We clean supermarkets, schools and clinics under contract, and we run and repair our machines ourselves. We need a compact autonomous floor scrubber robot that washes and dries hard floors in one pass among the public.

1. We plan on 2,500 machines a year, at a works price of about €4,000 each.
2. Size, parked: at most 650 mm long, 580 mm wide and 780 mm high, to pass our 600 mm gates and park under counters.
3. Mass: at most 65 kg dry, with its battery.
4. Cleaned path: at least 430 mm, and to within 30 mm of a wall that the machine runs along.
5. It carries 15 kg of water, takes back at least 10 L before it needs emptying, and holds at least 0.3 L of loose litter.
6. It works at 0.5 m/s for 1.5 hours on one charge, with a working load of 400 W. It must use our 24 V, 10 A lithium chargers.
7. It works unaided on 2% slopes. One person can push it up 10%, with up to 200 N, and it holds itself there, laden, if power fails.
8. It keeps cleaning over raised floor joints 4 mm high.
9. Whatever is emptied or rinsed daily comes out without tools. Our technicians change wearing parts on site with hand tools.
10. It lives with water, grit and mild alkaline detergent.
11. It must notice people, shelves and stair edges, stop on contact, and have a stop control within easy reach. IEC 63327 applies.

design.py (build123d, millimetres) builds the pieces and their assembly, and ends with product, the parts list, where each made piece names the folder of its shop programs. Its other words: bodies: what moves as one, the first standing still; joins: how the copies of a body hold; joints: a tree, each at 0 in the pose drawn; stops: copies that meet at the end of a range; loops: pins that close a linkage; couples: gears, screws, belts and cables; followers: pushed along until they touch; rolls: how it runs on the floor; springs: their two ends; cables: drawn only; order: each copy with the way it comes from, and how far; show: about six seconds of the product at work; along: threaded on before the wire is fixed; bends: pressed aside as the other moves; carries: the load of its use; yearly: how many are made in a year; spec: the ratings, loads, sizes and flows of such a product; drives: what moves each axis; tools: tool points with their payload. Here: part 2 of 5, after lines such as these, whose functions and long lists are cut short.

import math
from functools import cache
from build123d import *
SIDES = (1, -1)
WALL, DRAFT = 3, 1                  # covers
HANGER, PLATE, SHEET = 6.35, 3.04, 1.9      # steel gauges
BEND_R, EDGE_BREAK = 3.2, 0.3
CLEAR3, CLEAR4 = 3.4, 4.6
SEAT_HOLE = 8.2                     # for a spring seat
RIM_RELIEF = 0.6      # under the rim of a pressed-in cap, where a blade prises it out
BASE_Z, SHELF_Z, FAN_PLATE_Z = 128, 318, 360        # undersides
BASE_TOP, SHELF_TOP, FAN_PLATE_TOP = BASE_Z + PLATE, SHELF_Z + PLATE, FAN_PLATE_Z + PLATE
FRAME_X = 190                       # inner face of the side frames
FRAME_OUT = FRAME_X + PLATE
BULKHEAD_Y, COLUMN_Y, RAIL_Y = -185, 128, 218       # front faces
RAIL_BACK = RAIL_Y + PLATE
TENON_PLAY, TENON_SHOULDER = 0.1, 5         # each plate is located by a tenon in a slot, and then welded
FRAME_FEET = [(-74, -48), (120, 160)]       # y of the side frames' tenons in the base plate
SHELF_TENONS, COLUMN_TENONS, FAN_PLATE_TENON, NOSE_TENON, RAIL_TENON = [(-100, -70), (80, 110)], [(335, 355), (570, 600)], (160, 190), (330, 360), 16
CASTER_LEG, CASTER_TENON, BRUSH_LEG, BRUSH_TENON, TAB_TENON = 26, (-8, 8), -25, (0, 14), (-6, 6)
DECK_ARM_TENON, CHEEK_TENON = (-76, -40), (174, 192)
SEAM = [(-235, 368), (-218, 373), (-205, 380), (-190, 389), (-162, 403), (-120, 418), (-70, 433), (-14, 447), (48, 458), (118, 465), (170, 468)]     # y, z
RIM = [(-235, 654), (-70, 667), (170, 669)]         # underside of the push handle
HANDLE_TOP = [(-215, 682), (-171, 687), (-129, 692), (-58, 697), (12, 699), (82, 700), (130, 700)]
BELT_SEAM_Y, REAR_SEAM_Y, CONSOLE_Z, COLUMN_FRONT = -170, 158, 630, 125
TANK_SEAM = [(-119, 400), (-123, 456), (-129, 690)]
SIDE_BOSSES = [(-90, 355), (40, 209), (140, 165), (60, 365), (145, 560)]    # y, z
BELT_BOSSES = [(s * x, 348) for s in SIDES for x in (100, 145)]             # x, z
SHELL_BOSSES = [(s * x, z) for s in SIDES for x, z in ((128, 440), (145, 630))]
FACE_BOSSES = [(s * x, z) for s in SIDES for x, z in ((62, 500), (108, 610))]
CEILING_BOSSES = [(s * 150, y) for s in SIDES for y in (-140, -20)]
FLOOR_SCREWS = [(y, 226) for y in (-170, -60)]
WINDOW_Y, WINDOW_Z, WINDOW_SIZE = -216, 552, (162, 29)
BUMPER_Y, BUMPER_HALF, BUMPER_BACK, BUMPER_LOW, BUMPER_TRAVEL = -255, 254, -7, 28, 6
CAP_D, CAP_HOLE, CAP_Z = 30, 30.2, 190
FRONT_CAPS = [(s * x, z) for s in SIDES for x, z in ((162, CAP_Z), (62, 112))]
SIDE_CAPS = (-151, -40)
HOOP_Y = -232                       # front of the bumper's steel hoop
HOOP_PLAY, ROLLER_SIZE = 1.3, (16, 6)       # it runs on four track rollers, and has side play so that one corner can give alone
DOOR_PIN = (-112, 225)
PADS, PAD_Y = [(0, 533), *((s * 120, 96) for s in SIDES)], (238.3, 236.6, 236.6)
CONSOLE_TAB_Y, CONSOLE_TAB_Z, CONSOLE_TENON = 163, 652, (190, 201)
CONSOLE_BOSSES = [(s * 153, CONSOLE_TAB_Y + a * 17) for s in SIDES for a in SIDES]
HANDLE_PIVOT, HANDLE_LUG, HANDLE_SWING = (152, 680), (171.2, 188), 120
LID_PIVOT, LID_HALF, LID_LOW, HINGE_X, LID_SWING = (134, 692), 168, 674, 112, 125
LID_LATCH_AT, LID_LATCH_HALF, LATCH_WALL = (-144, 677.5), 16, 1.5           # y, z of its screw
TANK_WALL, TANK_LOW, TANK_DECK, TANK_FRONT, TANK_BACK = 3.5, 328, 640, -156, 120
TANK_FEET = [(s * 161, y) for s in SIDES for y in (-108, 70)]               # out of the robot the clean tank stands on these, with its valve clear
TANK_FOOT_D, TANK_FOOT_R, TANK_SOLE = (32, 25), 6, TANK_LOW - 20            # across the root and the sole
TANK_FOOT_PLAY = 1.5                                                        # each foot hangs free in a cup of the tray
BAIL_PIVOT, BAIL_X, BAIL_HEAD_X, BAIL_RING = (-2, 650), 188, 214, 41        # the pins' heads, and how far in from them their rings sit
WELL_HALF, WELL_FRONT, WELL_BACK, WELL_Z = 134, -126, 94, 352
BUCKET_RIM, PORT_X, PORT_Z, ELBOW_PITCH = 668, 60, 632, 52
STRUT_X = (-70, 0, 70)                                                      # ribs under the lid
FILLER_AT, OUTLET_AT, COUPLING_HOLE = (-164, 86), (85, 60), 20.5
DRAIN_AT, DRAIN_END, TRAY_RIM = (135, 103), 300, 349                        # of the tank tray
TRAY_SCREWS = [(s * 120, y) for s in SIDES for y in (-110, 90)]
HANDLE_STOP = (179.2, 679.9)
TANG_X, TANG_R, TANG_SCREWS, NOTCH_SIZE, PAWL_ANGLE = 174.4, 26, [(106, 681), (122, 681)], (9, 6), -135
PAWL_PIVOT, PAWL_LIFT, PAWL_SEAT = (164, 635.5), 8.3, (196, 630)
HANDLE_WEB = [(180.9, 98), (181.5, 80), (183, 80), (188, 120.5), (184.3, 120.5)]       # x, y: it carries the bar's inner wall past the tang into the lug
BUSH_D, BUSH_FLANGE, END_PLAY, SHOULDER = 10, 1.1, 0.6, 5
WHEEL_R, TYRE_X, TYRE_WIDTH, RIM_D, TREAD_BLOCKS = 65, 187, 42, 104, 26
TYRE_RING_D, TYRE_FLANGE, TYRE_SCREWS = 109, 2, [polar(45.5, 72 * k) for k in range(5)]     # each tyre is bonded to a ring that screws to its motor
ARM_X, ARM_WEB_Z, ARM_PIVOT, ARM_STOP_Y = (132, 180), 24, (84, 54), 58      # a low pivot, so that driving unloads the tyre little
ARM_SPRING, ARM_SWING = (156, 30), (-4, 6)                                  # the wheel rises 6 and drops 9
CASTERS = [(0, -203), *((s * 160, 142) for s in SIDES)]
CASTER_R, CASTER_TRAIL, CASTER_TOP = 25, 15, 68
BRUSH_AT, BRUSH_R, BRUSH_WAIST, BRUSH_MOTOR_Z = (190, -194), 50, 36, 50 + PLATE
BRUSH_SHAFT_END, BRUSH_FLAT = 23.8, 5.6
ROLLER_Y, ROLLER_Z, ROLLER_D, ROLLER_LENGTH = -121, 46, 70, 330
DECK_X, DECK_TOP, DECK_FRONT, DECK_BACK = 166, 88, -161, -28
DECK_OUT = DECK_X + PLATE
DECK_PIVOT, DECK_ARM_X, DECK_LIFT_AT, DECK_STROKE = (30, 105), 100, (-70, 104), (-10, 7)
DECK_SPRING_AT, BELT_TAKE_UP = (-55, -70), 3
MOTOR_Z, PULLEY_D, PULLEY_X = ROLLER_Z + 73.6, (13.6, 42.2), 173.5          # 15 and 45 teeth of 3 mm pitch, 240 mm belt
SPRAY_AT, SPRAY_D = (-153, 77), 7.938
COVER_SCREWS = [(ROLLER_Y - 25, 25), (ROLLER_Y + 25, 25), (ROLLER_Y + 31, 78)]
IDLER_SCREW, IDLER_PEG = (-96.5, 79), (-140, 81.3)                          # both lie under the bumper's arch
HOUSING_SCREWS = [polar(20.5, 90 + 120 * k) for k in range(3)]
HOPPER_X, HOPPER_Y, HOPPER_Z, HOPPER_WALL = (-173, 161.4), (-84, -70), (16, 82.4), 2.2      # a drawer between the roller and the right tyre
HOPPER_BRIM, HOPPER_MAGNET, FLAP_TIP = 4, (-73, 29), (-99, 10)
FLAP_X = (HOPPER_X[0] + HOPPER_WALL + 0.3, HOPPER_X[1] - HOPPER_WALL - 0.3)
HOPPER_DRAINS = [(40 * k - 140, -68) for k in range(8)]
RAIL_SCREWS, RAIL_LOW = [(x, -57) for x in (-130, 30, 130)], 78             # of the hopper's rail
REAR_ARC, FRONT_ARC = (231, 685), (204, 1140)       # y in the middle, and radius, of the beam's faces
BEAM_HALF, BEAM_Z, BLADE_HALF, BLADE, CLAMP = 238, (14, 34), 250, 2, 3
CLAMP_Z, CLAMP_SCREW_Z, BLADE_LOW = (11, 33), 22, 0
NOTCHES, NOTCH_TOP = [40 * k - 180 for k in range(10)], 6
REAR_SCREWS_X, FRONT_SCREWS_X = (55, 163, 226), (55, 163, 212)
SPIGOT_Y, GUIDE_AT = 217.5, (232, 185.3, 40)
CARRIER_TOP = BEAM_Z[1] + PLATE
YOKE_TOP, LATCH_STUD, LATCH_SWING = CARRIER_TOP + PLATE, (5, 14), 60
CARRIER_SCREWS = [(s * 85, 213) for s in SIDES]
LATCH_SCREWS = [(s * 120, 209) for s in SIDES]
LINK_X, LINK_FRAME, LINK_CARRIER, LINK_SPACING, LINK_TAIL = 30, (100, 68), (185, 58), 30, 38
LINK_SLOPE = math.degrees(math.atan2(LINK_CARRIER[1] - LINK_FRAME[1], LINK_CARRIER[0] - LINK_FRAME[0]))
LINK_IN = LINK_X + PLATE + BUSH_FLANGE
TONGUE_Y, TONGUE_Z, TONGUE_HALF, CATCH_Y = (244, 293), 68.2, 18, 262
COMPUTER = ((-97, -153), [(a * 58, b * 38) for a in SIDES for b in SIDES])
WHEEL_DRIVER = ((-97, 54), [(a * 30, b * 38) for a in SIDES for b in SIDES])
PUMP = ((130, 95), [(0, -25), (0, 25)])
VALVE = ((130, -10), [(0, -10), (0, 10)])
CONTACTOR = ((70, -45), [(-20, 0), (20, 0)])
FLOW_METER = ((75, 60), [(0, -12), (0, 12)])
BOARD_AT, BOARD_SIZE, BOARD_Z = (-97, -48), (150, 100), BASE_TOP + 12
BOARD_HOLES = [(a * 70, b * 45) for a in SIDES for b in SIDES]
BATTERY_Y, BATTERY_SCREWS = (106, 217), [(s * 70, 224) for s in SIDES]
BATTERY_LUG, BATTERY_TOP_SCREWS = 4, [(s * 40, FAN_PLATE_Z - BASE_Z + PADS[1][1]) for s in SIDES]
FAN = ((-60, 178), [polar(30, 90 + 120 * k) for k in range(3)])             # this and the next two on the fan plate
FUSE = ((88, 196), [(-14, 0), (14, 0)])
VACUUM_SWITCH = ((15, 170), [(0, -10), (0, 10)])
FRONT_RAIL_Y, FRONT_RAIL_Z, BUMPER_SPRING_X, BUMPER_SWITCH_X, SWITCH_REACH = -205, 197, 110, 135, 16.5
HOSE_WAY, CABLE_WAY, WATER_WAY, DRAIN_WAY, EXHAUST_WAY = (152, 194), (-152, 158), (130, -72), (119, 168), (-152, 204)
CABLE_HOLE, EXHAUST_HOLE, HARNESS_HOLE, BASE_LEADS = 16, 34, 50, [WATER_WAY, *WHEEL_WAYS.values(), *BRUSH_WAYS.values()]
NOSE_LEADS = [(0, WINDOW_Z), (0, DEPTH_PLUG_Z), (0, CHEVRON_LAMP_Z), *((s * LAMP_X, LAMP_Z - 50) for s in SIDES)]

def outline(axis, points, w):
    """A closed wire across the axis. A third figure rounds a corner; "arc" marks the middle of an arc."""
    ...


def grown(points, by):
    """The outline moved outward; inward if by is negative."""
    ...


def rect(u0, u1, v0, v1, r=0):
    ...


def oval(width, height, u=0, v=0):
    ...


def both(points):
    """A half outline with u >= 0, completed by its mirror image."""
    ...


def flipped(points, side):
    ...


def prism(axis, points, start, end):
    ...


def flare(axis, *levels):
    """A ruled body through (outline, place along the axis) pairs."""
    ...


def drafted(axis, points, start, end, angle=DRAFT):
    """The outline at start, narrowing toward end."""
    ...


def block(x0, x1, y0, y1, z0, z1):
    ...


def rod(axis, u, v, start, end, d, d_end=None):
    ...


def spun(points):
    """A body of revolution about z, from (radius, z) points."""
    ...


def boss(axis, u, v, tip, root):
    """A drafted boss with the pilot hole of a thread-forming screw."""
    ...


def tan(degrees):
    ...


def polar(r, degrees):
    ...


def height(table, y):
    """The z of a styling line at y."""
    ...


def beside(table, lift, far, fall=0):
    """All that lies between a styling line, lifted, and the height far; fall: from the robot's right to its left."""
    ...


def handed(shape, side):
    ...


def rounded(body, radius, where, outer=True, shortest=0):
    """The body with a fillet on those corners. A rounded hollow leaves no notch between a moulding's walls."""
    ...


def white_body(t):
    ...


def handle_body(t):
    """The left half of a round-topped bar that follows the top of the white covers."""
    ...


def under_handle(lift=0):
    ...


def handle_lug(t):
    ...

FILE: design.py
def make_push_handle():
    (y, z), tang_out = HANDLE_PIVOT, TANG_X + HANGER
    with BuildPart() as handle:
        add([handle_body(0), handle_lug(0)])
        ribs = [drafted("z", rect(tang_out + 0.1, 195, v - 1.2, v + 1.2), 700, 660, 0.55) for v in (y - 14, y - 7)]      # under the stop and the disc springs
        web = drafted("z", HANDLE_WEB, 700, 660, 0.55)
        add([handle_body(WALL) - web, handle_lug(WALL) - [*ribs, web], tang_gap()], mode=Mode.SUBTRACT)
        add(under_handle(), mode=Mode.SUBTRACT)
        add([rod("x", y, z, 160, 200, 10.2), *(rod("x", u, v, 160, TANG_X + 1, 5.2) for u, v in TANG_SCREWS)], mode=Mode.SUBTRACT)
        mirror(about=Plane.YZ)
    return handle.part


def tang_gap():
    """The tang's quadrant comes out through the end of the lug."""
    y, z = HANDLE_PIVOT
    return drafted("z", rect(TANG_X - 0.25, TANG_X + HANGER + 0.5, y + 1, y + 20), 660, z + 9, 0.55) - handle_lug(WALL)


def round_pivot(r, angle, aside=0):
    """A point r from the handle's pivot at that angle, and then aside, toward greater angles."""
    return tuple(a + b + c for a, b, c in zip(HANDLE_PIVOT, polar(r, angle), polar(aside, angle + 90)))


def make_handle_tang():
    """It lies in the handle's lug. 200 N at the grip give 1350 N on each notch."""
    (y, z), (width, depth), notch, front = HANDLE_PIVOT, NOTCH_SIZE, PAWL_ANGLE + HANDLE_SWING, TANG_SCREWS[0][0] - 7
    edge = [(front, z + 8, 5), (front, z - 7, 5), (y - 22, z - 7, 2), round_pivot(TANG_R, PAWL_ANGLE - 20), (*round_pivot(TANG_R, -90), "arc"), round_pivot(TANG_R, notch + 27),
            (y + 6, z + 8.5, 10), (y - 10, z + 9.5, 10)]
    with BuildPart() as tang:
        add(prism("x", edge, 0, HANGER))
        add(prism("x", [round_pivot(r, notch, s * width / 2) for r, s in ((TANG_R - depth, 1), (TANG_R + 2, 1), (TANG_R + 2, -1), (TANG_R - depth, -1))], 0, HANGER), mode=Mode.SUBTRACT)
        pierce("x", [(y, z, 10.1), *((u, v, 5) for u, v in TANG_SCREWS)])
    return tang.part


def make_handle_pawl():
    """It rides on the tang's rim, and its tooth drops in when the handle is up; a finger on its nose frees it."""
    (y, z), (seat_y, seat_z), half, tip, clear = PAWL_PIVOT, PAWL_SEAT, NOTCH_SIZE[0] / 2 - 0.15, TANG_R - NOTCH_SIZE[1] + 0.6, TANG_R + 0.6
    dropped = [round_pivot(r, PAWL_ANGLE, aside) for r, aside in ((13, 30), (clear, 19), (clear, half), (tip, half), (tip, -half), (clear, -half), (clear, -7))]
    dropped += [(118.5, 668), (118.5, 661), round_pivot(37, PAWL_ANGLE), round_pivot(35, PAWL_ANGLE, 42)]
    lifted = [(y + p.X, z + p.Y) for p in (Vector(u - y, v - z).rotate(Axis.Z, PAWL_LIFT) for u, v in dropped)]
    tail = [(seat_y + 7, seat_z - 8, 3), (seat_y + 7, seat_z), (seat_y + 2.5, seat_z), (seat_y + 2.2, seat_z + 6), (seat_y - 2.2, seat_z + 6), (seat_y - 2.5, seat_z),
            (seat_y - 10, seat_z, 3), (y + 9, z + 11, 8)]
    with BuildPart() as pawl:
        add(prism("x", [(*p, r) for p, r in zip(lifted, (6, 3, 0, 0, 0, 0, 0, 1.5, 3, 8, 8))] + tail, 0, HANGER))
        pierce("x", [(y, z, 10.1)])
    return pawl.part


def make_handle_ear():
    """Doubles the side frame, and takes the threads of the pivot, the stop and the pawl."""
    with BuildPart() as ear:
        add(prism("x", [(141, 624, 8), (176, 624, 8), (189, 679, 6), (178, 690, 6), (141, 690, 8)], 0, HANGER))
        pierce("x", [(y, z, 8) for y, z in (HANDLE_PIVOT, HANDLE_STOP, PAWL_PIVOT)])
    return ear.part


def lid_body(t):
    edge = both([(64, TANK_FRONT - 1, 3), (64, -179, 3), (LID_HALF, -179, 26), (LID_HALF, COLUMN_FRONT - 2, 6)])
    crown = [(y, height(HANDLE_TOP, y) - 0.5) for y in (-190, -30, 130)]
    return drafted("z", grown(edge, -t), LID_LOW - 1 - t, 705, 2) & beside(crown, -t, 600)


def bucket_plan(t=0):
    return rect(-WELL_HALF + 2 + t, WELL_HALF - 2 - t, WELL_FRONT + 2 + t, WELL_BACK - 2 - t, 26 - t)


LID_BOSSES = [(s * HINGE_X + a * 11, 110) for s in SIDES for a in SIDES]


def make_lid():
    """Its ribs carry the vacuum, and hold the recovery tank's rim apart against it."""
    front, back = WELL_FRONT + 2 + WALL + 0.5, WELL_BACK - 2 - WALL - 0.5
    strut = [(front - 0.8, 700), (front, BUCKET_RIM - 1), (front + 2.5, BUCKET_RIM - 7), (back - 2.5, BUCKET_RIM - 7), (back, BUCKET_RIM - 1), (back + 0.8, 700)]
    with BuildPart() as lid:
        add(lid_body(0) & block(-200, 200, -200, 200, LID_LOW, 720))
        add(lid_body(WALL), mode=Mode.SUBTRACT)
        rib = drafted("z", bucket_plan(-3.4), 700, BUCKET_RIM + 3, 0.55) - drafted("z", bucket_plan(-1.3), BUCKET_RIM + 3, 700, 0.55)
        add([rib & lid_body(WALL / 2), *(boss("z", x, y, 682, 700) & lid_body(WALL / 2) for x, y in LID_BOSSES)])
        add([prism("x", strut, x - 2, x + 2) & prism("y", [(x - 0.7, 655), (x + 0.7, 655), (x + 1.15, 700), (x - 1.15, 700)], -130,
                100) & (lid_body(WALL / 2) + block(-100, 100, -130, 100, 650, 680)) for x in STRUT_X])
        add(boss("z", 0, *LID_LATCH_AT, 700) & lid_body(WALL / 2))
        add([lid_latch_gap(), *(block(s * HINGE_X - 21, s * HINGE_X + 21, 117, 130, 670, 683) for s in SIDES)], mode=Mode.SUBTRACT)
    return lid.part


def lid_latch_gap():
    return drafted("z", rect(-LID_LATCH_HALF - 1, LID_LATCH_HALF + 1, -170, LID_LATCH_AT[0] - 6), 670, 695, 0.55)


def tank_plan(t):
    return rect(-187 + t, 187 - t, TANK_FRONT + t, TANK_BACK - 2 - t, 22 - t)


def tank_ends(t):
    return prism("x", [(TANK_SEAM[0][0] + 0.8 + t, 390), *((y + 0.8 + t, z) for y, z in TANK_SEAM), (TANK_BACK + 2 - t, 690), (TANK_BACK - 1 - t, 390)], -260, 260)


def tank_hollows(t):
    """The well for the recovery tank, the notch for its two ports, and a relief in its back that lets it rise past the port seals and the pawls."""
    return [flare("z", (bucket_plan(-2 - t), 660), (bucket_plan(3 - t), WELL_Z + 3 - 0.4 * t), (bucket_plan(6 - 0.4 * t), WELL_Z - t)),
            prism("y", both([(92 + t, 690), (89.4 + t, PORT_Z - 20 - t, 2 + t)]), 60, 150),
            prism("z", both([(183 + 0.4 * t, TANK_BACK - 2.3 - t), (197 + 0.4 * t, TANK_BACK + 12 - t)]), 400, 660)]


def tank_feet(t, top):
    """Four cones with rounded soles, carried up to the height top."""
    root, sole = (d / 2 - t for d in TANK_FOOT_D)
    radius, low = lambda z: height([(TANK_SOLE, sole), (TANK_LOW, root)], z), TANK_SOLE + t
    foot = spun([(0, low), (radius(low), low, TANK_FOOT_R - t), (radius(top), top), (0, top)])
    return [Pos(x, y) * foot for x, y in TANK_FEET]


@cache
def tank_body(t):
    """A hollow tub with white flanks. Inside, the powder leaves no sharp ridge where the two meet."""
    tub = lambda t: flare("z", (grown(tank_plan(t), -9 + 0.6 * t), TANK_LOW + t), (grown(tank_plan(t), -3), TANK_LOW + 6 + 0.4 * t), (tank_plan(t), TANK_DECK - t))
    flanks = white_body(t) & tank_ends(t) & beside(SEAM, 1.5 + t, 700) & beside(RIM, -1.5 - t, 300)
    trough = prism("y", both([(BAIL_X + 1.2 + t, 680), (BAIL_X + 0.5 + t, TANK_DECK - t, 0.5 + t)]), -200, 200)
    neck = rod("z", *FILLER_AT, 630, 659 - t, 38 - 2 * t, 37 - 2 * t)
    eased = [body for a, b in ((0.48 * t, 0.83 * t), (0.83 * t, 0.48 * t)) if t
             for body in (tub(a) & tank_ends(b) & beside(SEAM, 1.5 + b, 636), rod("z", *FILLER_AT, 630, TANK_DECK - a, 38 - 2 * b))]
    return (flanks - trough) + [tub(t), neck, *eased, *tank_feet(t, TANK_LOW + t)] - tank_hollows(t)


def make_clean_tank():
    with BuildPart() as tank:
        add(tank_body(0))
        add(tank_body(TANK_WALL), mode=Mode.SUBTRACT)
        add([rod("z", *FILLER_AT, 650, 665, 25), rod("z", *OUTLET_AT, TANK_LOW - 1, TANK_LOW + 8, 16)], mode=Mode.SUBTRACT)
        add(rod("x", *BAIL_PIVOT, -230, 230, 6), mode=Mode.SUBTRACT)
    return tank.part


# ---------------------------------------------------------------- Frame: laser-cut steel, welded

def strip(points, t):
    """The section of a bent strip: points run along one face, and the metal lies to their left."""
    at = [Vector(p) for p in points]
    ways = [(b - a).normalized() for a, b in zip(at, at[1:])]
    near, far = [], []
    for p, a, b in zip(at, [ways[0], *ways], [*ways, ways[-1]]):
        q, turn = p + Vector(-a.Y - b.Y, a.X + b.X) * (t / (1 + a.dot(b))), a.cross(b).Z
        radii = (0, 0) if abs(turn) < 1e-6 else (BEND_R + t, BEND_R) if turn > 0 else (BEND_R, BEND_R + t)
        near.append((p.X, p.Y, radii[0]))
        far.append((q.X, q.Y, radii[1]))
    return near + far[::-1]


def pierce(axis, holes, start=-300, end=800):
    """Round holes (u, v, diameter) through the piece that is being built."""
    add([rod(axis, u, v, start, end, d) for u, v, d in holes], mode=Mode.SUBTRACT)


def slots(axis, *tenons):
    """Room for tenons (u0, u1, v0, v1) in the piece that is being built."""
    add([prism(axis, grown(rect(*sorted(t[:2]), *sorted(t[2:])), TENON_PLAY), -300, 800) for t in tenons], mode=Mode.SUBTRACT)


def hangers():
    """For each kind: the x of its copies, its y from front to back, and its lower edge."""
    return {"arm": ([s * (x + way * (PLATE + BUSH_FLANGE + HANGER / 2)) for s in SIDES for x, way in zip(ARM_X, SIDES)], ARM_STOP_Y - 11, ARM_PIVOT[0] + 12, ARM_PIVOT[1] - 11),
            "deck": ([s * (DECK_ARM_X - BUSH_FLANGE - HANGER / 2) for s in SIDES], DECK_PIVOT[0] - 15, DECK_PIVOT[0] + 15, DECK_PIVOT[1] - 11),
            "link": ([s * (LINK_X + PLATE - HANGER / 2) for s in SIDES], LINK_FRAME[0] - 13, LINK_FRAME[0] + 13, LINK_FRAME[1] - 11)}


def caster_place(x, y):
    return Pos(x, y, 0) * Rot(0, 0, 90 * (x == 0))


def brush_place(side):
    return Pos(side * BRUSH_AT[0], BRUSH_AT[1]) * Rot(0, 0, 90 - 90 * side)


def leg_tenon(place, across, y):
    """The tenon on a bracket's leg, as the base plate sees it."""
    a, b = ((place * Pos(u, v)).position for u, v in zip(across, (y, y + PLATE)))
    return a.X, b.X, a.Y, b.Y


def screws_of(unit):
    (x, y), screws = unit
    return [(x + u, y + v) for u, v in screws]


def lift_places():
    """Where the two actuators stand, with the height of each rod's pin."""
    y, z = polar(-LINK_TAIL, LINK_SLOPE)
    return [(0, *DECK_LIFT_AT), (LINK_IN + PLATE / 2, LINK_FRAME[0] + y, LINK_FRAME[1] + LINK_SPACING + z)]


def unit_screws():
    lifts = [(x + a * 13, y + way * 35) for (x, y, _), way in zip(lift_places(), SIDES) for a in SIDES]
    return [p for unit in (COMPUTER, WHEEL_DRIVER, PUMP, VALVE, CONTACTOR, FLOW_METER) for p in screws_of(unit)] + lifts


def make_base_plate():
    x, stop = FRONT_CAPS[1][0], HOOP_Y + PLATE + BUMPER_TRAVEL
    edge = both([(x - 20, -219), (x - 16, stop), (x + 16, stop), (x + 20, -219), (210, -219, 2), (210, -167, 2), (FRAME_OUT, -167), (FRAME_OUT, -40), (183, -34), (183, 34),
                 (FRAME_OUT, 40), (FRAME_OUT, 216), (170, 231)])
    with BuildPart() as plate:
        add(prism("z", edge, BASE_Z, BASE_TOP))
        add(prism("z", rect(56, 220, -162, -86, 6), 120, 140), mode=Mode.SUBTRACT)        # the roller's motor rises through here
        pierce("z", [(x, y, CLEAR4) for x, y in unit_screws()] + [(x, y, 18) for x, y, _ in lift_places()] + [(*DRAIN_WAY, 18)])
        pierce("z", [(x, y, CLEAR3) for x, y in screws_of((BOARD_AT, BOARD_HOLES))] + [(x, y, 4) for x, y in BATTERY_SCREWS] + [(*DOOR_PIN, 4.3)])
        pierce("z", [(s * ARM_SPRING[0], ARM_SPRING[1], SEAT_HOLE) for s in SIDES] + [(*DECK_SPRING_AT, SEAT_HOLE), (*HOSE_WAY, HARNESS_HOLE), (*EXHAUST_WAY, EXHAUST_HOLE),
                *((x, y, CABLE_HOLE) for x, y in BASE_LEADS)])
        slots("z", *((x - HANGER / 2, x + HANGER / 2, y0 + TENON_SHOULDER, y1 - TENON_SHOULDER) for xs, y0, y1, _ in hangers().values() for x in xs),
              *((s * FRAME_X, s * FRAME_OUT, *foot) for s in SIDES for foot in FRAME_FEET), *(leg_tenon(Pos(x, RAIL_Y), TAB_TENON, 0) for x, _ in PADS[1:]),
              *(leg_tenon(caster_place(*at), CASTER_TENON, -CASTER_LEG) for at in CASTERS), *(leg_tenon(brush_place(s), BRUSH_TENON, BRUSH_LEG) for s in SIDES))
    return plate.part

def make_side_frame():
    """A C: the lower leg carries the bumper, the upper one the tanks, the back the handle."""
    notch = [(ROLLER_Y - 31, BASE_TOP), (ROLLER_Y - 31, 152, 6), (ROLLER_Y + 31, 152, 6), (ROLLER_Y + 31, BASE_TOP)]      # the belt cover comes off through it
    edge = [(-215, BASE_TOP), *notch, (-34, BASE_TOP), (0, 140, "arc"), (34, BASE_TOP), (216, BASE_TOP), (216, 500), (RAIL_BACK, 512), (RAIL_BACK, 552), (213, 570), (208, 655),
            (188, 682.5), (177, 690, 6), (COLUMN_Y + 3, 690, 8),
            (COLUMN_Y + 3, 640), (COLUMN_Y, 636), (COLUMN_Y, 420, 20), (BULKHEAD_Y + SHEET, 372), (BULKHEAD_Y + SHEET, 302), (64, 302, 10), (64, 234, 10), (-197, 234, 6),
            (-197, 215), (-215, 215, 4)]
    with BuildPart() as frame:
        add([prism("x", edge, 0, PLATE), block(0, PLATE, BULKHEAD_Y, BULKHEAD_Y + SHEET, *NOSE_TENON), *(block(0, PLATE, *foot, BASE_Z, BASE_TOP) for foot in FRAME_FEET)])
        pierce("x", [(y, z, CLEAR4) for y, z in SIDE_BOSSES] + [(y, z, 4) for y, z in FLOOR_SCREWS] + [(y, CAP_Z, 6.2) for y in SIDE_CAPS]
               + [(y, z, 8.2) for y, z in (HANDLE_PIVOT, HANDLE_STOP, PAWL_PIVOT)])
        slots("x", *((*span, SHELF_Z, SHELF_TOP) for span in SHELF_TENONS), *((COLUMN_Y, COLUMN_Y + PLATE, *span) for span in COLUMN_TENONS),
              (*FAN_PLATE_TENON, FAN_PLATE_Z, FAN_PLATE_TOP), (*CONSOLE_TENON, CONSOLE_TAB_Z, CONSOLE_TAB_Z + PLATE),
              (RAIL_BACK - HANGER, RAIL_BACK, PADS[0][1] - RAIL_TENON / 2, PADS[0][1] + RAIL_TENON / 2),
              (FRONT_RAIL_Y, FRONT_RAIL_Y + PLATE, FRONT_RAIL_Z - RAIL_TENON / 2, FRONT_RAIL_Z + RAIL_TENON / 2))
        add([prism("x", points, -1, 5) for points in (rect(100, 190, 200, 300, 20), rect(152, 194, 390, 500, 18), rect(-165, -115, 330, 355, 10))], mode=Mode.SUBTRACT)
    return frame.part


def make_shelf():
    """It roofs the electrics; the nose's cables rise through the notch."""
    with BuildPart() as shelf:
        add(block(-FRAME_X, FRAME_X, BULKHEAD_Y + SHEET, COLUMN_Y + PLATE, SHELF_Z, SHELF_TOP))
        add([block(-FRAME_OUT, FRAME_OUT, *span, SHELF_Z, SHELF_TOP) for span in SHELF_TENONS])
        pierce("z", [(x, y, CLEAR4) for x, y in CEILING_BOSSES] + [(x, y, 4) for x, y in TRAY_SCREWS] + [(*OUTLET_AT, 21), (*DRAIN_AT, 18)])
        pierce("z", [(x, y, TANK_FOOT_D[0] + 2 * (TANK_FOOT_PLAY + WALL)) for x, y in TANK_FEET])      # for the tray's cups
        add(prism("z", rect(-60, 10, -195, -160, 6), 300, 330), mode=Mode.SUBTRACT)
    return shelf.part


CAMERA_SCREWS = [(s * 45, WINDOW_Z) for s in SIDES] + [(s * 8, 634) for s in SIDES]


def make_camera_bulkhead():
    with BuildPart() as bulkhead:
        add(prism("y", both([(FRAME_OUT, 302), (FRAME_OUT, 560), (176, 642), (40, 646), (30, 655)]), BULKHEAD_Y, BULKHEAD_Y + SHEET))
        pierce("y", [(x, z, CLEAR4) for x, z in BELT_BOSSES + SHELL_BOSSES + FACE_BOSSES + CAMERA_SCREWS])
        pierce("y", [(x, z, CABLE_HOLE) for x, z in NOSE_LEADS])
        slots("y", *((s * FRAME_X, s * FRAME_OUT, *NOSE_TENON) for s in SIDES))
        add([prism("y", points, -190, -180) for points in (rect(10, 60, 290, 316, 6), *(rect(x - 14, x + 14, 290, 322, 4) for x, _ in CEILING_BOSSES[::2]))], mode=Mode.SUBTRACT)      # for the pods' lead, and the ceiling's bosses
    return bulkhead.part


ELBOW_SCREWS = [(s * PORT_X + a * ELBOW_PITCH / 2, PORT_Z) for s in SIDES for a in SIDES]
HINGE_SCREWS = [(s * HINGE_X + a * 11, 667) for s in SIDES for a in SIDES]


def make_column_bulkhead():
    with BuildPart() as bulkhead:
        add(prism("y", both([(FRAME_X, SHELF_TOP), (FRAME_X, 638), (168, 638, 3), (168, 657), (160, 657), (160, 676)]), COLUMN_Y, COLUMN_Y + PLATE))
        add([block(-FRAME_OUT, FRAME_OUT, COLUMN_Y, COLUMN_Y + PLATE, *span) for span in COLUMN_TENONS])
        pierce("y", [(s * PORT_X, PORT_Z, 25) for s in SIDES] + [(x, z, 4) for x, z in ELBOW_SCREWS + HINGE_SCREWS])
    return bulkhead.part


def make_fan_plate():
    with BuildPart() as plate:
        add(prism("z", both([(FRAME_X, COLUMN_Y + PLATE), (FRAME_X, 216), (170, 230)]), FAN_PLATE_Z, FAN_PLATE_TOP))
        add(block(-FRAME_OUT, FRAME_OUT, *FAN_PLATE_TENON, FAN_PLATE_Z, FAN_PLATE_TOP))
        pierce("z", [(x, y, CLEAR4) for unit in (FAN, FUSE, VACUUM_SWITCH) for x, y in screws_of(unit)])
        pierce("z", [(*HOSE_WAY, HARNESS_HOLE), (*CABLE_WAY, HARNESS_HOLE), (*EXHAUST_WAY, EXHAUST_HOLE), (*DOOR_PIN, 3.97)])
        slots("z", *(leg_tenon(Pos(x, BATTERY_Y[1] - BATTERY_LUG - PLATE), TAB_TENON, 0) for x, _ in BATTERY_TOP_SCREWS))
    return plate.part


def make_rear_rail():
    with BuildPart() as rail:
        with BuildSketch(Plane.XZ):
            Rectangle(2 * FRAME_X, 30)
            Rectangle(2 * FRAME_OUT, RAIL_TENON)
            Circle(2, mode=Mode.SUBTRACT)
        extrude(amount=HANGER)
    return rail.part


def make_cover_tab():
    """Two take the rear cover, and two the top of the battery."""
    with BuildPart() as tab:
        add([prism("y", [(-12, BASE_Z), (-12, 84, 8), (12, 84, 8), (12, BASE_Z)], 0, PLATE), block(*TAB_TENON, 0, PLATE, BASE_Z, BASE_TOP)])
        pierce("y", [(0, PADS[1][1], 4)])
    return tab.part


def make_console_tab():
    """It bridges from the column bulkhead to the side frame, round the handle's pawl, and backs the pawl's spring."""
    x, (y0, y1) = CONSOLE_BOSSES[0][0], CONSOLE_TENON
    edge = [(x - 12, COLUMN_Y + PLATE), (x + 13, COLUMN_Y + PLATE), (x + 13, y0 - 4, 4), (FRAME_X, y0 - 4), (FRAME_X, y0), (FRAME_OUT, y0), (FRAME_OUT, y1), (FRAME_X, y1),
            (FRAME_X, y1 + 4), (x - 12, y1 + 4, 12)]
    with BuildPart() as tab:
        add(prism("z", edge, -PLATE / 2, PLATE / 2))
        pierce("z", [(x, y, CLEAR4) for _, y in CONSOLE_BOSSES[:2]] + [(TANG_X + HANGER / 2, PAWL_SEAT[0], 4)])
    return tab.part


def make_front_rail():
    with BuildPart() as rail:
        with BuildSketch(Plane.XZ):
            Rectangle(2 * FRAME_X, 30)
            Rectangle(2 * FRAME_OUT, RAIL_TENON)
            with GridLocations(2 * BUMPER_SPRING_X, 0, 2, 1):
                Circle(SEAT_HOLE / 2, mode=Mode.SUBTRACT)
            with GridLocations(2 * BUMPER_SWITCH_X, 0, 2, 1):
                Circle(4, mode=Mode.SUBTRACT)
        extrude(amount=-PLATE)
    return rail.part


def make_caster_bracket():
    with BuildPart() as bracket:
        add(prism("x", strip([(-CASTER_LEG, BASE_Z), (-CASTER_LEG, CASTER_TOP), (CASTER_LEG, CASTER_TOP), (CASTER_LEG, BASE_Z)], PLATE), -16, 16))
        add(block(*CASTER_TENON, -CASTER_LEG, PLATE - CASTER_LEG, BASE_Z, BASE_TOP))
        pierce("z", [(0, 0, 8.5)])
    return bracket.part


def make_brush_bracket():
    with BuildPart() as bracket:
        add(prism("x", strip([(BRUSH_LEG, BASE_Z), (BRUSH_LEG, BRUSH_MOTOR_Z - PLATE), (20, BRUSH_MOTOR_Z - PLATE)], PLATE), -19, 19))
        add(block(*BRUSH_TENON, BRUSH_LEG, BRUSH_LEG + PLATE, BASE_Z, BASE_TOP))
        add(prism("z", oval(49, 9, 20), 40, 60), mode=Mode.SUBTRACT)
        pierce("z", [(-9, s * 10.5, CLEAR3) for s in SIDES])
    return bracket.part


def hanger(kind, holes, access=()):
    """Its threads are cut in line with its partner's, after welding."""
    _, y0, y1, low = hangers()[kind]
    with BuildPart() as plate:
        add(prism("x", [(y0, BASE_Z), (y0, low, 9), (y1, low, 9), (y1, BASE_Z)], -HANGER / 2, HANGER / 2))
        add(block(-HANGER / 2, HANGER / 2, y0 + TENON_SHOULDER, y1 - TENON_SHOULDER, BASE_Z, BASE_TOP))
        pierce("x", [(y, z, 6) for y, z in holes] + [(y, z, 14) for y, z in access])
    return plate.part


def make_arm_hanger():
    """A driver reaches the squeegee's lift pin through it."""
    return hanger("arm", [ARM_PIVOT, (ARM_STOP_Y, ARM_PIVOT[1])], [lift_places()[1][1:]])


def make_deck_hanger():
    return hanger("deck", [DECK_PIVOT])


def make_link_hanger():
    y, z = LINK_FRAME
    return hanger("link", [(y, z), (y, z + LINK_SPACING)])


def make_bumper_hoop():
    """At the end of its travel the two aprons land on the base plate, close to the bumper's lower screws."""
    x, d = FRAME_OUT + HOOP_PLAY + PLATE, ROLLER_SIZE[0]
    with BuildPart() as hoop:
        add(prism("z", strip([(-x, -22), (-x, HOOP_Y), (x, HOOP_Y), (x, -22)], PLATE), CAP_Z - 15, CAP_Z + 22))
        add([prism("y", [(u - 22, CAP_Z), (u - 22, v - 12, 8), (u + 22, v - 12, 8), (u + 22, CAP_Z)], HOOP_Y, HOOP_Y + PLATE) for u, v in FRONT_CAPS if v < CAP_Z])
        add([prism("x", oval(d + BUMPER_TRAVEL, d + 0.3, y - BUMPER_TRAVEL / 2, CAP_Z), -210, 210) for y in SIDE_CAPS], mode=Mode.SUBTRACT)
        pierce("y", [(u, v, 4) for u, v in FRONT_CAPS] + [(s * BUMPER_SPRING_X, FRONT_RAIL_Z, SEAT_HOLE) for s in SIDES])
    return hoop.part


def make_spring_seat():
    """Centres the end of a spring; the bead of its peg springs out behind the steel."""
    r = SEAT_HOLE / 2
    with BuildPart() as seat:
        add(spun([(0, -5), (r - 0.6, -5), (r + 0.45, -3.6), (r + 0.2, -3.1), (r + 0.2, 0), (r + 0.4, 0), (r + 0.6, RIM_RELIEF), (8.5, RIM_RELIEF), (8.4, 3.5), (7.6, 5), (6.3, 5),
                  (6.2, 2.4), (2, 2.4), (1.9, -3), (0, -3)]))
    return seat.part


# ---------------------------------------------------------------- Wheels

def make_wheel_arm():
    half, (y, z) = (ARM_X[1] - ARM_X[0]) / 2, ARM_PIVOT
    low, high = (z + (y - ARM_STOP_Y) * tan(angle) for angle in ARM_SWING)
    with BuildPart() as arm:
        add(prism("y", strip([(-half, 90), (-half, ARM_WEB_Z), (half, ARM_WEB_Z), (half, 90)], PLATE), -18, y + 14))
        add(prism("x", [(-18, 10), (44, 10), (44, 34), (y + 11, z - 10, 9), (y + 11, z + 12, 11), (14, 82, 10), (-18, 82, 14)], -30, 30), mode=Mode.INTERSECT)
        add(rod("x", 0, WHEEL_R, -30, 30, 12.2) & block(-30, 30, -5.1, 5.1, 50, 80), mode=Mode.SUBTRACT)      # takes the axle's flats
        add(prism("x", oval(8.8, 8 + high - low, ARM_STOP_Y, (low + high) / 2), -30, 30), mode=Mode.SUBTRACT)
        pierce("x", [(y, z, BUSH_D)])
        pierce("z", [(0, ARM_SPRING[1], SEAT_HOLE)])
    return arm.part


def make_tyre():
    """The axis is z, outward. Blocks run in from each shoulder, half a pitch apart."""
    with BuildPart() as tyre:
        add(spun([(TYRE_RING_D / 2 + 0.02, 0), (WHEEL_R, 0, 3), (WHEEL_R, TYRE_WIDTH, 3), (TYRE_RING_D / 2 + 0.02, TYRE_WIDTH)]))
        for z, turn in ((-1, 0), (TYRE_WIDTH / 2 + 1, 180 / TREAD_BLOCKS)):
            groove = Solid.revolve(Face(outline("y", rect(WHEEL_R - 4, WHEEL_R + 1, z, z + TYRE_WIDTH / 2), 0)), 4.5, Axis.Z)
            with PolarLocations(0, TREAD_BLOCKS, turn - 2.25):
                add(groove, mode=Mode.SUBTRACT)
    return tyre.part


def make_tyre_ring():
    """It slides over the hub motor with its tyre; the flange lies on the motor's face, under the wheel cover."""
    bore, outside, top = RIM_D / 2 + 0.05, TYRE_RING_D / 2, 35 + TYRE_FLANGE
    with BuildPart() as ring:
        add(spun([(bore, 0), (outside, 0), (outside, 41.5), (bore, 41.5), (bore, top), (41, top), (41, 35), (bore, 35)]))
        with Locations([(u, v, top) for u, v in TYRE_SCREWS]):
            CounterSinkHole(CLEAR3 / 2, 3.4, 4, 90)
    return ring.part


def make_wheel_cover():
    """Five outlined spokes with a triangular window between each pair."""
    r = RIM_D / 2 - 0.4
    spoke = [(15.5, -4), (34, -11), (46, -7), (46, 7), (34, 11), (15.5, 4)]
    with BuildPart() as cover:
        add(spun([(2.75, 0), (14.5, 0), (14.6, 3), (r - 2.6, 3), (r - 2.5, TYRE_FLANGE), (r, TYRE_FLANGE), (r - 0.1, 6.5), (12.02, 6.5), (11.96, 2.5), (2.75, 2.5)]))
        for k in range(5):
            add(Rot(0, 0, 72 * k) * (drafted("z", spoke, 7, 4.7, 12) - drafted("z", grown(spoke, -2.2), 4.7, 7, 20)), mode=Mode.SUBTRACT)
            add(Rot(0, 0, 72 * k + 36) * drafted("z", [(31, 0, 0.6), (45, -12, 0.6), (45, 12, 0.6)], 7, 2, 25), mode=Mode.SUBTRACT)
    return cover.part


def make_wheel_cap():
    with BuildPart() as cap:
        add(spun([(0, 2.2), (13.5, 2.2), (14.5, 1.5), (14.5, RIM_RELIEF), (12.5, RIM_RELIEF), (12.3, 0), (12.1, 0), (12.1, -1), (12.35, -1.8), (12.35, -2.5), (11.5, -3.5),
                  (10.3, -3.5), (10.2, RIM_RELIEF), (0, RIM_RELIEF)]))
    return cap.part


# ---------------------------------------------------------------- Brushes

def d_shaft(d, start, end):
    """A round shaft along z with one flat."""
    return rod("z", 0, 0, start, end, d) & block(-d, d / 2 - 1, -d, d, start, end)


def make_brush_hub():
    bore = lambda more: [(3.05 + more, -2.66 - more / 2), (3.05 + more, 2.66 + more / 2), (-4.05 - more, 0, "arc")]
    with BuildPart() as hub:
        add(spun([(0, 26), (6.92, 26), (7.02, 34), (8, 34), (8.15, 44.5, 1.3), (22.4, 44.5, 1.3), (22.6, 30), (25, 30), (24.8, 47, 1.5), (0, 47)]))
        add(flare("z", (bore(0.13), 26), (bore(0), BRUSH_WAIST), (bore(0.13), 47)), mode=Mode.SUBTRACT)
        add(prism("y", [(BRUSH_FLAT - 0.1, 25), (BRUSH_FLAT, 34), (9, 34), (9, 25)], -8, 8), mode=Mode.SUBTRACT)      # this flat drives the bristle ring
    return hub.part


def make_brush_flaps():
    """Three sectors of a rubber skirt, between the groups of tufts; they key on the shaft's flat."""
    section = Face(outline("y", [(14, 26), (22, 26), (BRUSH_R - 1, 2.2), (BRUSH_R - 2.5, 0.4), (21.2, 23.5), (14, 23.5)], 0))
    with BuildPart() as flaps:
        add(rod("z", 0, 0, 23.5, 26, 34))
        add([Rot(0, 0, 120 * k + 25) * Solid.revolve(section, 50, Axis.Z) for k in range(3)])
        add(d_shaft(8.1, 20, 30), mode=Mode.SUBTRACT)
    return flaps.part


def deck_sheet():
    with BuildPart() as housing:
        add(prism("x", strip([(DECK_BACK, DECK_TOP), (DECK_FRONT, DECK_TOP), (DECK_FRONT, 60)], SHEET), -DECK_X, DECK_X))
        pierce("z", [(*DECK_SPRING_AT, SEAT_HOLE), *((x, y, CLEAR4) for x, y in RAIL_SCREWS)])
        slots("z", *((s * DECK_ARM_X, s * (DECK_ARM_X + PLATE), *DECK_ARM_TENON) for s in SIDES))
    return housing.part


def make_deck_housing():
    """A hand that changes the roller or the hopper meets its two long edges, so they are broken."""
    with BuildPart() as housing:
        add(deck_sheet())
        chamfer(housing.faces().sort_by(Axis.Z)[0].edges().filter_by(Axis.X) + housing.faces().sort_by(Axis.Y)[-1].edges().filter_by(Axis.X), EDGE_BREAK)
    return housing.part


def make_drive_plate():
    y = ROLLER_Y
    edge = [(y - 31, 20, 5), (y + 72, 20, 5), (DECK_BACK, 48, 10), (DECK_BACK, DECK_TOP + 4), (y + 27, DECK_TOP + 4), (y + 27, 156, 20), (y - 27, 156, 20),
            (y - 27, DECK_TOP + 4), (DECK_FRONT - 3, DECK_TOP + 4, 4), (DECK_FRONT - 3, 60)]
    with BuildPart() as plate:
        add(prism("x", edge, DECK_X, DECK_OUT))
        pierce("x", [(y, ROLLER_Z, 33.2), (*SPRAY_AT, 8.2)])
        add([prism("x", oval(d, d + BELT_TAKE_UP, y + u, MOTOR_Z), 160, 180) for u, d in ((-19, CLEAR4), (0, 18.2), (19, CLEAR4))], mode=Mode.SUBTRACT)      # the motor slides to tension the belt
        pierce("x", [(u, v, 4) for u, v in COVER_SCREWS] + [(y + u, ROLLER_Z + v, 3) for u, v in HOUSING_SCREWS])
    return plate.part


def make_idler_plate():
    """The roller is drawn out through its arch."""
    y, r, notch, top = ROLLER_Y, ROLLER_D / 2 + 1, HOPPER_Y[0] - HOPPER_BRIM - 1, HOPPER_Z[1] + 1
    arch = [(y + u, ROLLER_Z + v) for u, v in (polar(r, 164), polar(r, 90), polar(r, 36))]
    edge = [arch[0], (*arch[1], "arc"), arch[2], (notch, 70), (notch, top), (DECK_BACK, top), (DECK_BACK, 100, 5), (DECK_FRONT - 3, 100, 5), (DECK_FRONT - 3, arch[0][1])]
    with BuildPart() as plate:
        add(prism("x", edge, -DECK_OUT, -DECK_X))
        pierce("x", [(*SPRAY_AT, 8.2), (*IDLER_SCREW, 4), (*IDLER_PEG, 4.2)])
    return plate.part


def make_deck_arm():
    y, z = DECK_PIVOT
    with BuildPart() as arm:
        add(prism("x", [(-88, DECK_TOP), (DECK_BACK, DECK_TOP), (y + 13, z - 13, 12), (y + 13, z + 13, 12), (-88, z + 10, 12)], -PLATE / 2, PLATE / 2))
        add(block(-PLATE / 2, PLATE / 2, *DECK_ARM_TENON, DECK_TOP - SHEET + 0.2, DECK_TOP))
        pierce("x", [(y, z, BUSH_D), (*DECK_LIFT_AT, 13)])      # a driver reaches the lift pin through it
    return arm.part


def make_lift_lug():
    """An arch that hangs on the actuator's pin; on the floor the deck rides up off the pin and floats."""
    y, z = DECK_LIFT_AT
    with BuildPart() as lug:
        add(prism("x", [(y - 18, DECK_TOP), (y + 18, DECK_TOP), (y + 14, z + 10, 6), (y - 14, z + 10, 6)], -PLATE / 2, PLATE / 2))
        add(prism("x", rect(y - 6.5, y + 6.5, DECK_TOP - 5, z + 3, 3), -5, 5), mode=Mode.SUBTRACT)
    return lug.part


JET_D, SPRAY_HOLES, SPRAY_ENDS = 0.8, [-150 + 30 * k for k in range(11)], (-DECK_OUT - 16, DECK_OUT + 12)


def make_spray_tube():
    """Along x; the left end takes the hose, the right a set screw with thread sealant."""
    with BuildPart() as tube:
        add(rod("x", 0, 0, *SPRAY_ENDS, SPRAY_D))
        pierce("x", [(0, 0, SPRAY_D - 3)])
        add(rod("x", 0, 0, SPRAY_ENDS[0], SPRAY_ENDS[0] + 9, 6), mode=Mode.SUBTRACT)
        pierce("z", [(x, 0, JET_D) for x in SPRAY_HOLES], -5, 0)
    return tube.part


# The turned pieces of the roller lie along z, which is the robot's x; profiles are (radius, z).
BEARING_X = (147, 164)
SEAT_R, IDLER_SEAT_R = 13.994, 13.985       # for 6001 bearings: N7 in aluminium, tighter in nylon
HOUSING_PROFILE = [(16, 147), (16.5, 147.5), (16.5, DECK_OUT), (24.5, DECK_OUT), (24.5, 172), (14.4, 172), (SEAT_R, 171.6), (SEAT_R, 164), (12, 164), (12, 155), (SEAT_R, 155),
                   (SEAT_R, 147.4), (14.4, 147)]
SHAFT_PROFILE = [(0, 124), (7, 124), (8, 125), (8, 147), (6, 147), (6, 172), (5.5, 172.5), (5, 172.5), (5, 183.5), (4.5, 184), (0, 184)]
IDLER_PROFILE = [(0, 124), (7, 124), (8, 125), (8, 147), (6, 147), (6, 155.5), (5.5, 156), (0, 156)]
DRIVE_PIN_X = 135


def make_bearing_housing():
    with BuildPart() as housing:
        add(spun(HOUSING_PROFILE))
        with Locations([(u, v, 172) for u, v in HOUSING_SCREWS]):
            CounterSinkHole(CLEAR3 / 2, 3.4, 4, 90)
    return housing.part


def make_drive_shaft():
    with BuildPart() as shaft:
        add(spun(SHAFT_PROFILE))
        pierce("x", [(0, DRIVE_PIN_X, 4)])
    return shaft.part


def make_idler_hub():
    with BuildPart() as hub:
        add(spun(IDLER_PROFILE))
    return hub.part


def belt_cover_outline(t):
    low, high = 27.6 - t, 25.6 - t
    return [(ROLLER_Y - low, ROLLER_Z), (ROLLER_Y, ROLLER_Z - low, "arc"), (ROLLER_Y + low, ROLLER_Z), (ROLLER_Y + high, MOTOR_Z), (ROLLER_Y, MOTOR_Z + high, "arc"),
            (ROLLER_Y - high, MOTOR_Z)]


def belt_cover_body(t):
    return flare("x", (belt_cover_outline(t - 0.1), DECK_OUT), (belt_cover_outline(t + 0.2), 188 - t))


def make_belt_cover():
    with BuildPart() as cover:
        add([belt_cover_body(0), *(rod("x", y, z, DECK_OUT, DECK_OUT + 2.5, 12) for y, z in COVER_SCREWS)])
        add(rounded(belt_cover_body(2.2), 1.1, lambda p: p.X > DECK_OUT + 1), mode=Mode.SUBTRACT)
        add(rod("x", ROLLER_Y, ROLLER_Z, 187.3, 189, 26) - rod("x", ROLLER_Y, ROLLER_Z, 187, 190, 23.6), mode=Mode.SUBTRACT)     # ring round the hub
        pierce("x", [(y, z, CLEAR4) for y, z in COVER_SCREWS])
    return cover.part


def make_idler_cover():
    """Carries the idler's bearing in a sleeve that reaches into the roller; a peg and a thumb screw hold it, and it leaves with the roller."""
    y, x = ROLLER_Y, -DECK_OUT
    edge = [(y - 20, 26, 10), (y + 20, 26, 10), (y + 30.5, 72, 5), (y + 30.5, 85, 5), (y - 23.5, 85, 4), (y - 25, 60)]
    sleeve = spun([(14.3, 147), (16.4, 147), (16.7, -x + 3), (13.6, -x + 3), (13.4, 157.5), (12, 157.5), (12, 155), (IDLER_SEAT_R, 155), (IDLER_SEAT_R, 147.4)])
    with BuildPart() as cover:
        add(prism("x", edge, x - 3, x))
        add([drafted("x", rect(y - half, y + half, z - 1.2, z + 1.2), x - 3, x - 13, 1) for z, half in ((28.5, 10), (66, 18))])       # finger grips
        add(rod("x", *IDLER_PEG, x, x + 4, 4.05, 3.9))
        pierce("x", [(y, ROLLER_Z, 30), (*IDLER_SCREW, CLEAR4)])
        add(Pos(0, y, ROLLER_Z) * Rot(0, -90, 0) * sleeve)
    return cover.part


def hopper_body(t):
    """Open toward the roller; its back follows the tyre, 3 clear."""
    (x0, x1), back, (low, top) = HOPPER_X, HOPPER_Y[1], HOPPER_Z
    side = [(-102, low - 0.3 + t), (-48 - 2.1 * t, low + 0.2 + t), (-62.5 - 1.1 * t, 37, "arc"), (back - t, 58), (back - t, top - 0.1 - t), (-102, top + 0.2 - t)]
    return prism("x", side, -200, 200) & prism("z", [(x0 - 0.3 + t, -103), (x1 + 0.3 - t, -103), (x1 - 0.3 - t, -43), (x0 + 0.3 + t, -43)], 0, 100)


def hopper_mouth():
    """All that lies ahead of the hopper's rim."""
    front, under = HOPPER_Y[0], HOPPER_Z[1] - HOPPER_WALL - 0.4
    return prism("x", [(-240, -20), (front - 9, -20), (front - 9, 14), (front, 27.5), (front, under), (front - HOPPER_BRIM, under + 0.4), (front - HOPPER_BRIM, 120), (-240, 120)], -260, 260)


def hopper_moulding():
    """The roller throws debris up the flap and into it, and the water drains through its floor. It hangs by its two brims, and is drawn out by its loop."""
    (x0, x1), (front, back), (low, top) = HOPPER_X, HOPPER_Y, HOPPER_Z
    loop = lambda t: [(x0 + 1, 28 + t), (x0 + 1, 76 - t), (x0 - 30 + t, 70 - t, 9 - t), (x0 - 30 + t, 28 + t, 9 - t)]
    with BuildPart() as hopper:
        add(hopper_body(0))
        add(drafted("y", rect(x0 + 1, x1 - 1, top - HOPPER_WALL - 0.1, top - 0.15), back - 1, back + HOPPER_BRIM + 0.5)
            - prism("z", [(x1, back - 1.5), (x1, back + 6), (x1 - 11, back + 6)], 0, 100))
        add(drafted("y", loop(0), front, back - 1) - drafted("y", [(u + 3 * (u > x0), *rest) for u, *rest in loop(2.8)], back, front - 1))
        add([rounded(hopper_body(HOPPER_WALL), HOPPER_WALL / 2, lambda p: p.Y > -100), hopper_mouth()], mode=Mode.SUBTRACT)
    return hopper.part


def make_hopper():
    with BuildPart() as hopper:
        add(hopper_moulding())
        pierce("z", [(x, y, 3) for x, y in HOPPER_DRAINS], 0, HOPPER_Z[0] + 5)
        pierce("x", [(*HOPPER_MAGNET, CLEAR4)], HOPPER_X[1] - 5, HOPPER_X[1] + 5)
    return hopper.part


def flap_section():
    (y, z), floor, edge = FLAP_TIP, HOPPER_Z[0] + HOPPER_WALL, HOPPER_Y[0] - 9
    return [(y, z), (y + 1.6, z - 0.6), (edge + 0.8, 15.3), (edge + 2.7, floor), (edge + 13, floor), (edge + 13, floor + 2), (edge + 4, floor + 2), (edge + 9, 28), (edge + 7.2, 29)]


def make_hopper_flap():
    """A rubber ramp: with the deck down it skims the floor, and its top keeps the debris in."""
    with BuildPart() as flap:
        add(prism("x", flap_section(), *FLAP_X))
    return flap.part


def rail_section():
    (front, back), top, roof = HOPPER_Y, DECK_TOP - SHEET, HOPPER_Z[1] + 0.3
    ledge, a, b = roof - HOPPER_WALL - 0.6, front - HOPPER_BRIM - 0.5, back + HOPPER_BRIM + 1
    return [(a - 3, top), (a - 3, RAIL_LOW), (front - 0.4, RAIL_LOW), (front - 0.4, ledge), (a, ledge), (a, roof), (b, roof), (b, ledge), (back + 0.4, ledge), (back + 0.4, RAIL_LOW),
            (RAIL_SCREWS[0][1] + 5, RAIL_LOW), (RAIL_SCREWS[0][1] + 5, top)]


def make_hopper_rail():
    """An extruded T-slot under the deck"""
    with BuildPart() as rail:
        add(prism("x", rail_section(), 1 - DECK_X, DECK_X - 1))
        pierce("z", [(x, y, 4) for x, y in RAIL_SCREWS] + [(*DECK_SPRING_AT, 12)], 60, 100)
    return rail.part


# ---------------------------------------------------------------- Squeegee and mop

def arc_y(arc, x, out=0):
    """The y of one of the beam's faces at x; out moves it rearward."""
    middle, radius = arc
    return middle - radius + math.sqrt((radius + out) ** 2 - x * x)


def crescent(front, front_out, rear, rear_out, half):
    return [(-half, arc_y(front, half, front_out)), (0, arc_y(front, 0, front_out), "arc"), (half, arc_y(front, half, front_out)),
            (half, arc_y(rear, half, rear_out)), (0, arc_y(rear, 0, rear_out), "arc"), (-half, arc_y(rear, half, rear_out))]


def on_arc(arc, x, out, way):
    """A place at the height of the clamp screws whose z points out of the beam; way is 1 behind it and -1 ahead."""
    turn = math.degrees(math.asin(x / arc[1]))
    return Pos(0, arc[0] - arc[1], CLAMP_SCREW_Z) * Rot(0, 0, -turn) * Pos(0, arc[1] + way * out, 0) * Rot(-way * 90, 0, 0)


def clamp_places(way, out=0):
    arc, places = (REAR_ARC, REAR_SCREWS_X) if way > 0 else (FRONT_ARC, FRONT_SCREWS_X)
    return [on_arc(arc, s * x, out, way) for s in SIDES for x in places]


def beam_body(t):
    """A channel that opens toward the floor and narrows to its tips."""
    level = lambda more: crescent(FRONT_ARC, t + more, REAR_ARC, -t - more, BEAM_HALF - t - more)
    return flare("z", (level(0), BEAM_Z[0]), (level(0.2), BEAM_Z[1] - 1.2 * t))


def beam_casting():
    x, y, z = GUIDE_AT
    with BuildPart() as beam:
        add([beam_body(0), rod("z", 0, SPIGOT_Y, BEAM_Z[1], 54, 25.4, 24.9)])
        add(beam_body(2.5), mode=Mode.SUBTRACT)
        pillars = [(place * Pos(0, 0, -3.9)).position for way in SIDES for place in clamp_places(way)]
        add([rod("z", p.X, p.Y, 17.5, 32, 6.6, 7) for p in pillars if abs(p.X) < 220])
        last = REAR_SCREWS_X[-1]        # here the channel is so narrow that a rib crosses it
        rib = Pos(last, arc_y(REAR_ARC, last)) * Rot(0, 0, -math.degrees(math.asin(last / REAR_ARC[1]))) * drafted("z", rect(-3, 3, -14, 1), 32, 17.5)
        add([handed(rib, s) & beam_body(1.25) for s in SIDES])
        add([rod("z", u, v, 24, 32, 8.6, 9) for u, v in CARRIER_SCREWS] + [rod("z", u, v, 24, 32, 10, 10.4) for u, v in LATCH_SCREWS])
        add([Pos(s * x, y) * spun([(0, 28), (4.4, 28), (4.6, 32.5), (4.4, z), (0, z)]) for s in SIDES])
        add(rod("z", 0, SPIGOT_Y, 28, 54, 20.8, 20.2), mode=Mode.SUBTRACT)
    return beam.part

def make_squeegee_beam():
    with BuildPart() as beam:
        add(beam_casting())
        add([place * rod("z", 0, 0, 1, -8, 3) for way in SIDES for place in clamp_places(way)], mode=Mode.SUBTRACT)
        pierce("z", [(u, v, 4) for u, v in CARRIER_SCREWS] + [(u, v, LATCH_STUD[0]) for u, v in LATCH_SCREWS], 22, 40)
        pierce("z", [(s * GUIDE_AT[0], GUIDE_AT[1], 5) for s in SIDES], 27, 45)
    return beam.part


def band(arc, way, near, far, half, low, high):
    """A curved strip on one face of the beam, with radial ends."""
    turn = math.degrees(math.asin(half / arc[1]))
    section = Face(outline("x", rect(arc[1] + way * near, arc[1] + way * far, low, high), 0))
    return Pos(0, arc[0] - arc[1], 0) * Rot(0, 0, -turn) * Solid.revolve(section, 2 * turn, Axis.Z)


def make_rear_blade():
    with BuildPart() as blade:
        add(band(REAR_ARC, 1, 0, BLADE, BLADE_HALF, BLADE_LOW, CLAMP_Z[1]))
        add([place * rod("z", 0, 0, -1, 3, 4) for place in clamp_places(1)], mode=Mode.SUBTRACT)
    return blade.part


def make_front_blade():
    """Notched, to let the water in."""
    with BuildPart() as blade:
        add(band(FRONT_ARC, -1, 0, BLADE, BLADE_HALF - 2, BLADE_LOW, CLAMP_Z[1]))
        add([place * rod("z", 0, 0, -1, 3, 4) for place in clamp_places(-1)], mode=Mode.SUBTRACT)
        add([on_arc(FRONT_ARC, x, 0, -1) * block(-2.5, 2.5, -CLAMP_SCREW_Z - 1, NOTCH_TOP - CLAMP_SCREW_Z, -1, 3) for x in NOTCHES], mode=Mode.SUBTRACT)
    return blade.part


def clamp_strip(arc, way, half):
    body = band(arc, way, BLADE, BLADE + CLAMP, half + 4, *CLAMP_Z) & block(-half, half, 100, 300, 0, 50)
    return body - [place * rod("z", 0, 0, 0, 8, CLEAR3) for place in clamp_places(way)]


def make_rear_clamp():
    """With a finger rib near each end."""
    with BuildPart() as clamp:
        add(clamp_strip(REAR_ARC, 1, BEAM_HALF - 1))
        foot = lambda x: (x, arc_y(REAR_ARC, x, BLADE + 1.5))
        for s in SIDES:
            rib = flipped([foot(172), (197, arc_y(REAR_ARC, 197, 14), "arc"), foot(220), (*foot(196), "arc")], s)
            add(prism("z", rib, 24, 29) & prism("x", [(180, 24.6), (225, 25.3), (225, 27.2), (180, 27.9)], -240, 240))
    return clamp.part


def make_front_clamp():
    with BuildPart() as clamp:
        add(clamp_strip(FRONT_ARC, -1, BEAM_HALF - 8))
    return clamp.part


def flange(a, b, length, way):
    """A flange of the carrier, bent up (1) or down (-1) from the edge a to b, which has the plate on its left."""
    z = CARRIER_TOP if way > 0 else BEAM_Z[1]
    section = [(0, 0), (BEND_R, 0, BEND_R), (BEND_R, way * length), (BEND_R + PLATE, way * length), (BEND_R + PLATE, -way * PLATE, BEND_R + PLATE), (0, -way * PLATE)]
    along = Vector(b) - Vector(a)
    return Pos(*a, z) * Rot(0, 0, math.degrees(math.atan2(along.Y, along.X)) - 90) * prism("y", section, 0, along.length)


def make_squeegee_carrier():
    """It stays on the beam, and takes the mop's tongue away with it."""
    lip_end, lip_start, (riser, tip), root = (151, 218), (75, 230.6), TONGUE_Y, 235
    with BuildPart() as carrier:
        add(prism("z", both([(60, 199), (145, 192, 4), lip_end, lip_start, (72, 222), (34, 233), (TONGUE_HALF, root)]), BEAM_Z[1], CARRIER_TOP))
        add([handed(flange(lip_end, lip_start, 13, -1), s) for s in SIDES])
        add(prism("x", strip([(root, BEAM_Z[1]), (riser, BEAM_Z[1]), (riser, TONGUE_Z), (tip, TONGUE_Z)], PLATE), -TONGUE_HALF, TONGUE_HALF))
        add(prism("z", rect(-8, 8, CATCH_Y - 9.5, CATCH_Y, 1), 60, 80), mode=Mode.SUBTRACT)      # the mop's catch drops in here
        pierce("z", [(0, SPIGOT_Y, 27)] + [(x, y, CLEAR4) for x, y in CARRIER_SCREWS] + [(x, y, LATCH_STUD[0] + 0.5) for x, y in LATCH_SCREWS])
    return carrier.part


def make_squeegee_yoke():
    """It stays on the links. With the two latches eased, their studs slide out of its slots and the squeegee comes off to the rear"""
    (x, y), r = LATCH_SCREWS[0], LATCH_STUD[0] / 2 + 0.2
    slot = [(x + r + 2.5, y + 13), (x + r, y + 9), (x + r, y - r, r), (x - r, y - r, r), (x - r, y + 9), (x - r - 2.5, y + 13)]
    with BuildPart() as yoke:
        add(prism("z", both([(48, 164, 8), (x + 16, 190, 6), (x + 16, y + 13, 3), *slot, (x - 18, y + 13, 3), (x - 24, 204, 5), (40, 200)]), CARRIER_TOP, YOKE_TOP))
        slots("z", *((u - HANGER / 2, u + HANGER / 2, *CHEEK_TENON) for u in hangers()["link"][0]))
    return yoke.part


def make_carrier_cheek():
    y, z = LINK_CARRIER
    with BuildPart() as cheek:
        add(prism("x", [(y - 16, YOKE_TOP), (y + 13, YOKE_TOP), (y + 12, z + LINK_SPACING + 11, 9), (y - 12, z + LINK_SPACING + 11, 9)], -HANGER / 2, HANGER / 2))
        add(block(-HANGER / 2, HANGER / 2, *CHEEK_TENON, CARRIER_TOP + 0.5, YOKE_TOP))
        pierce("x", [(y, z, 6), (y, z + LINK_SPACING, 6)])
    return cheek.part
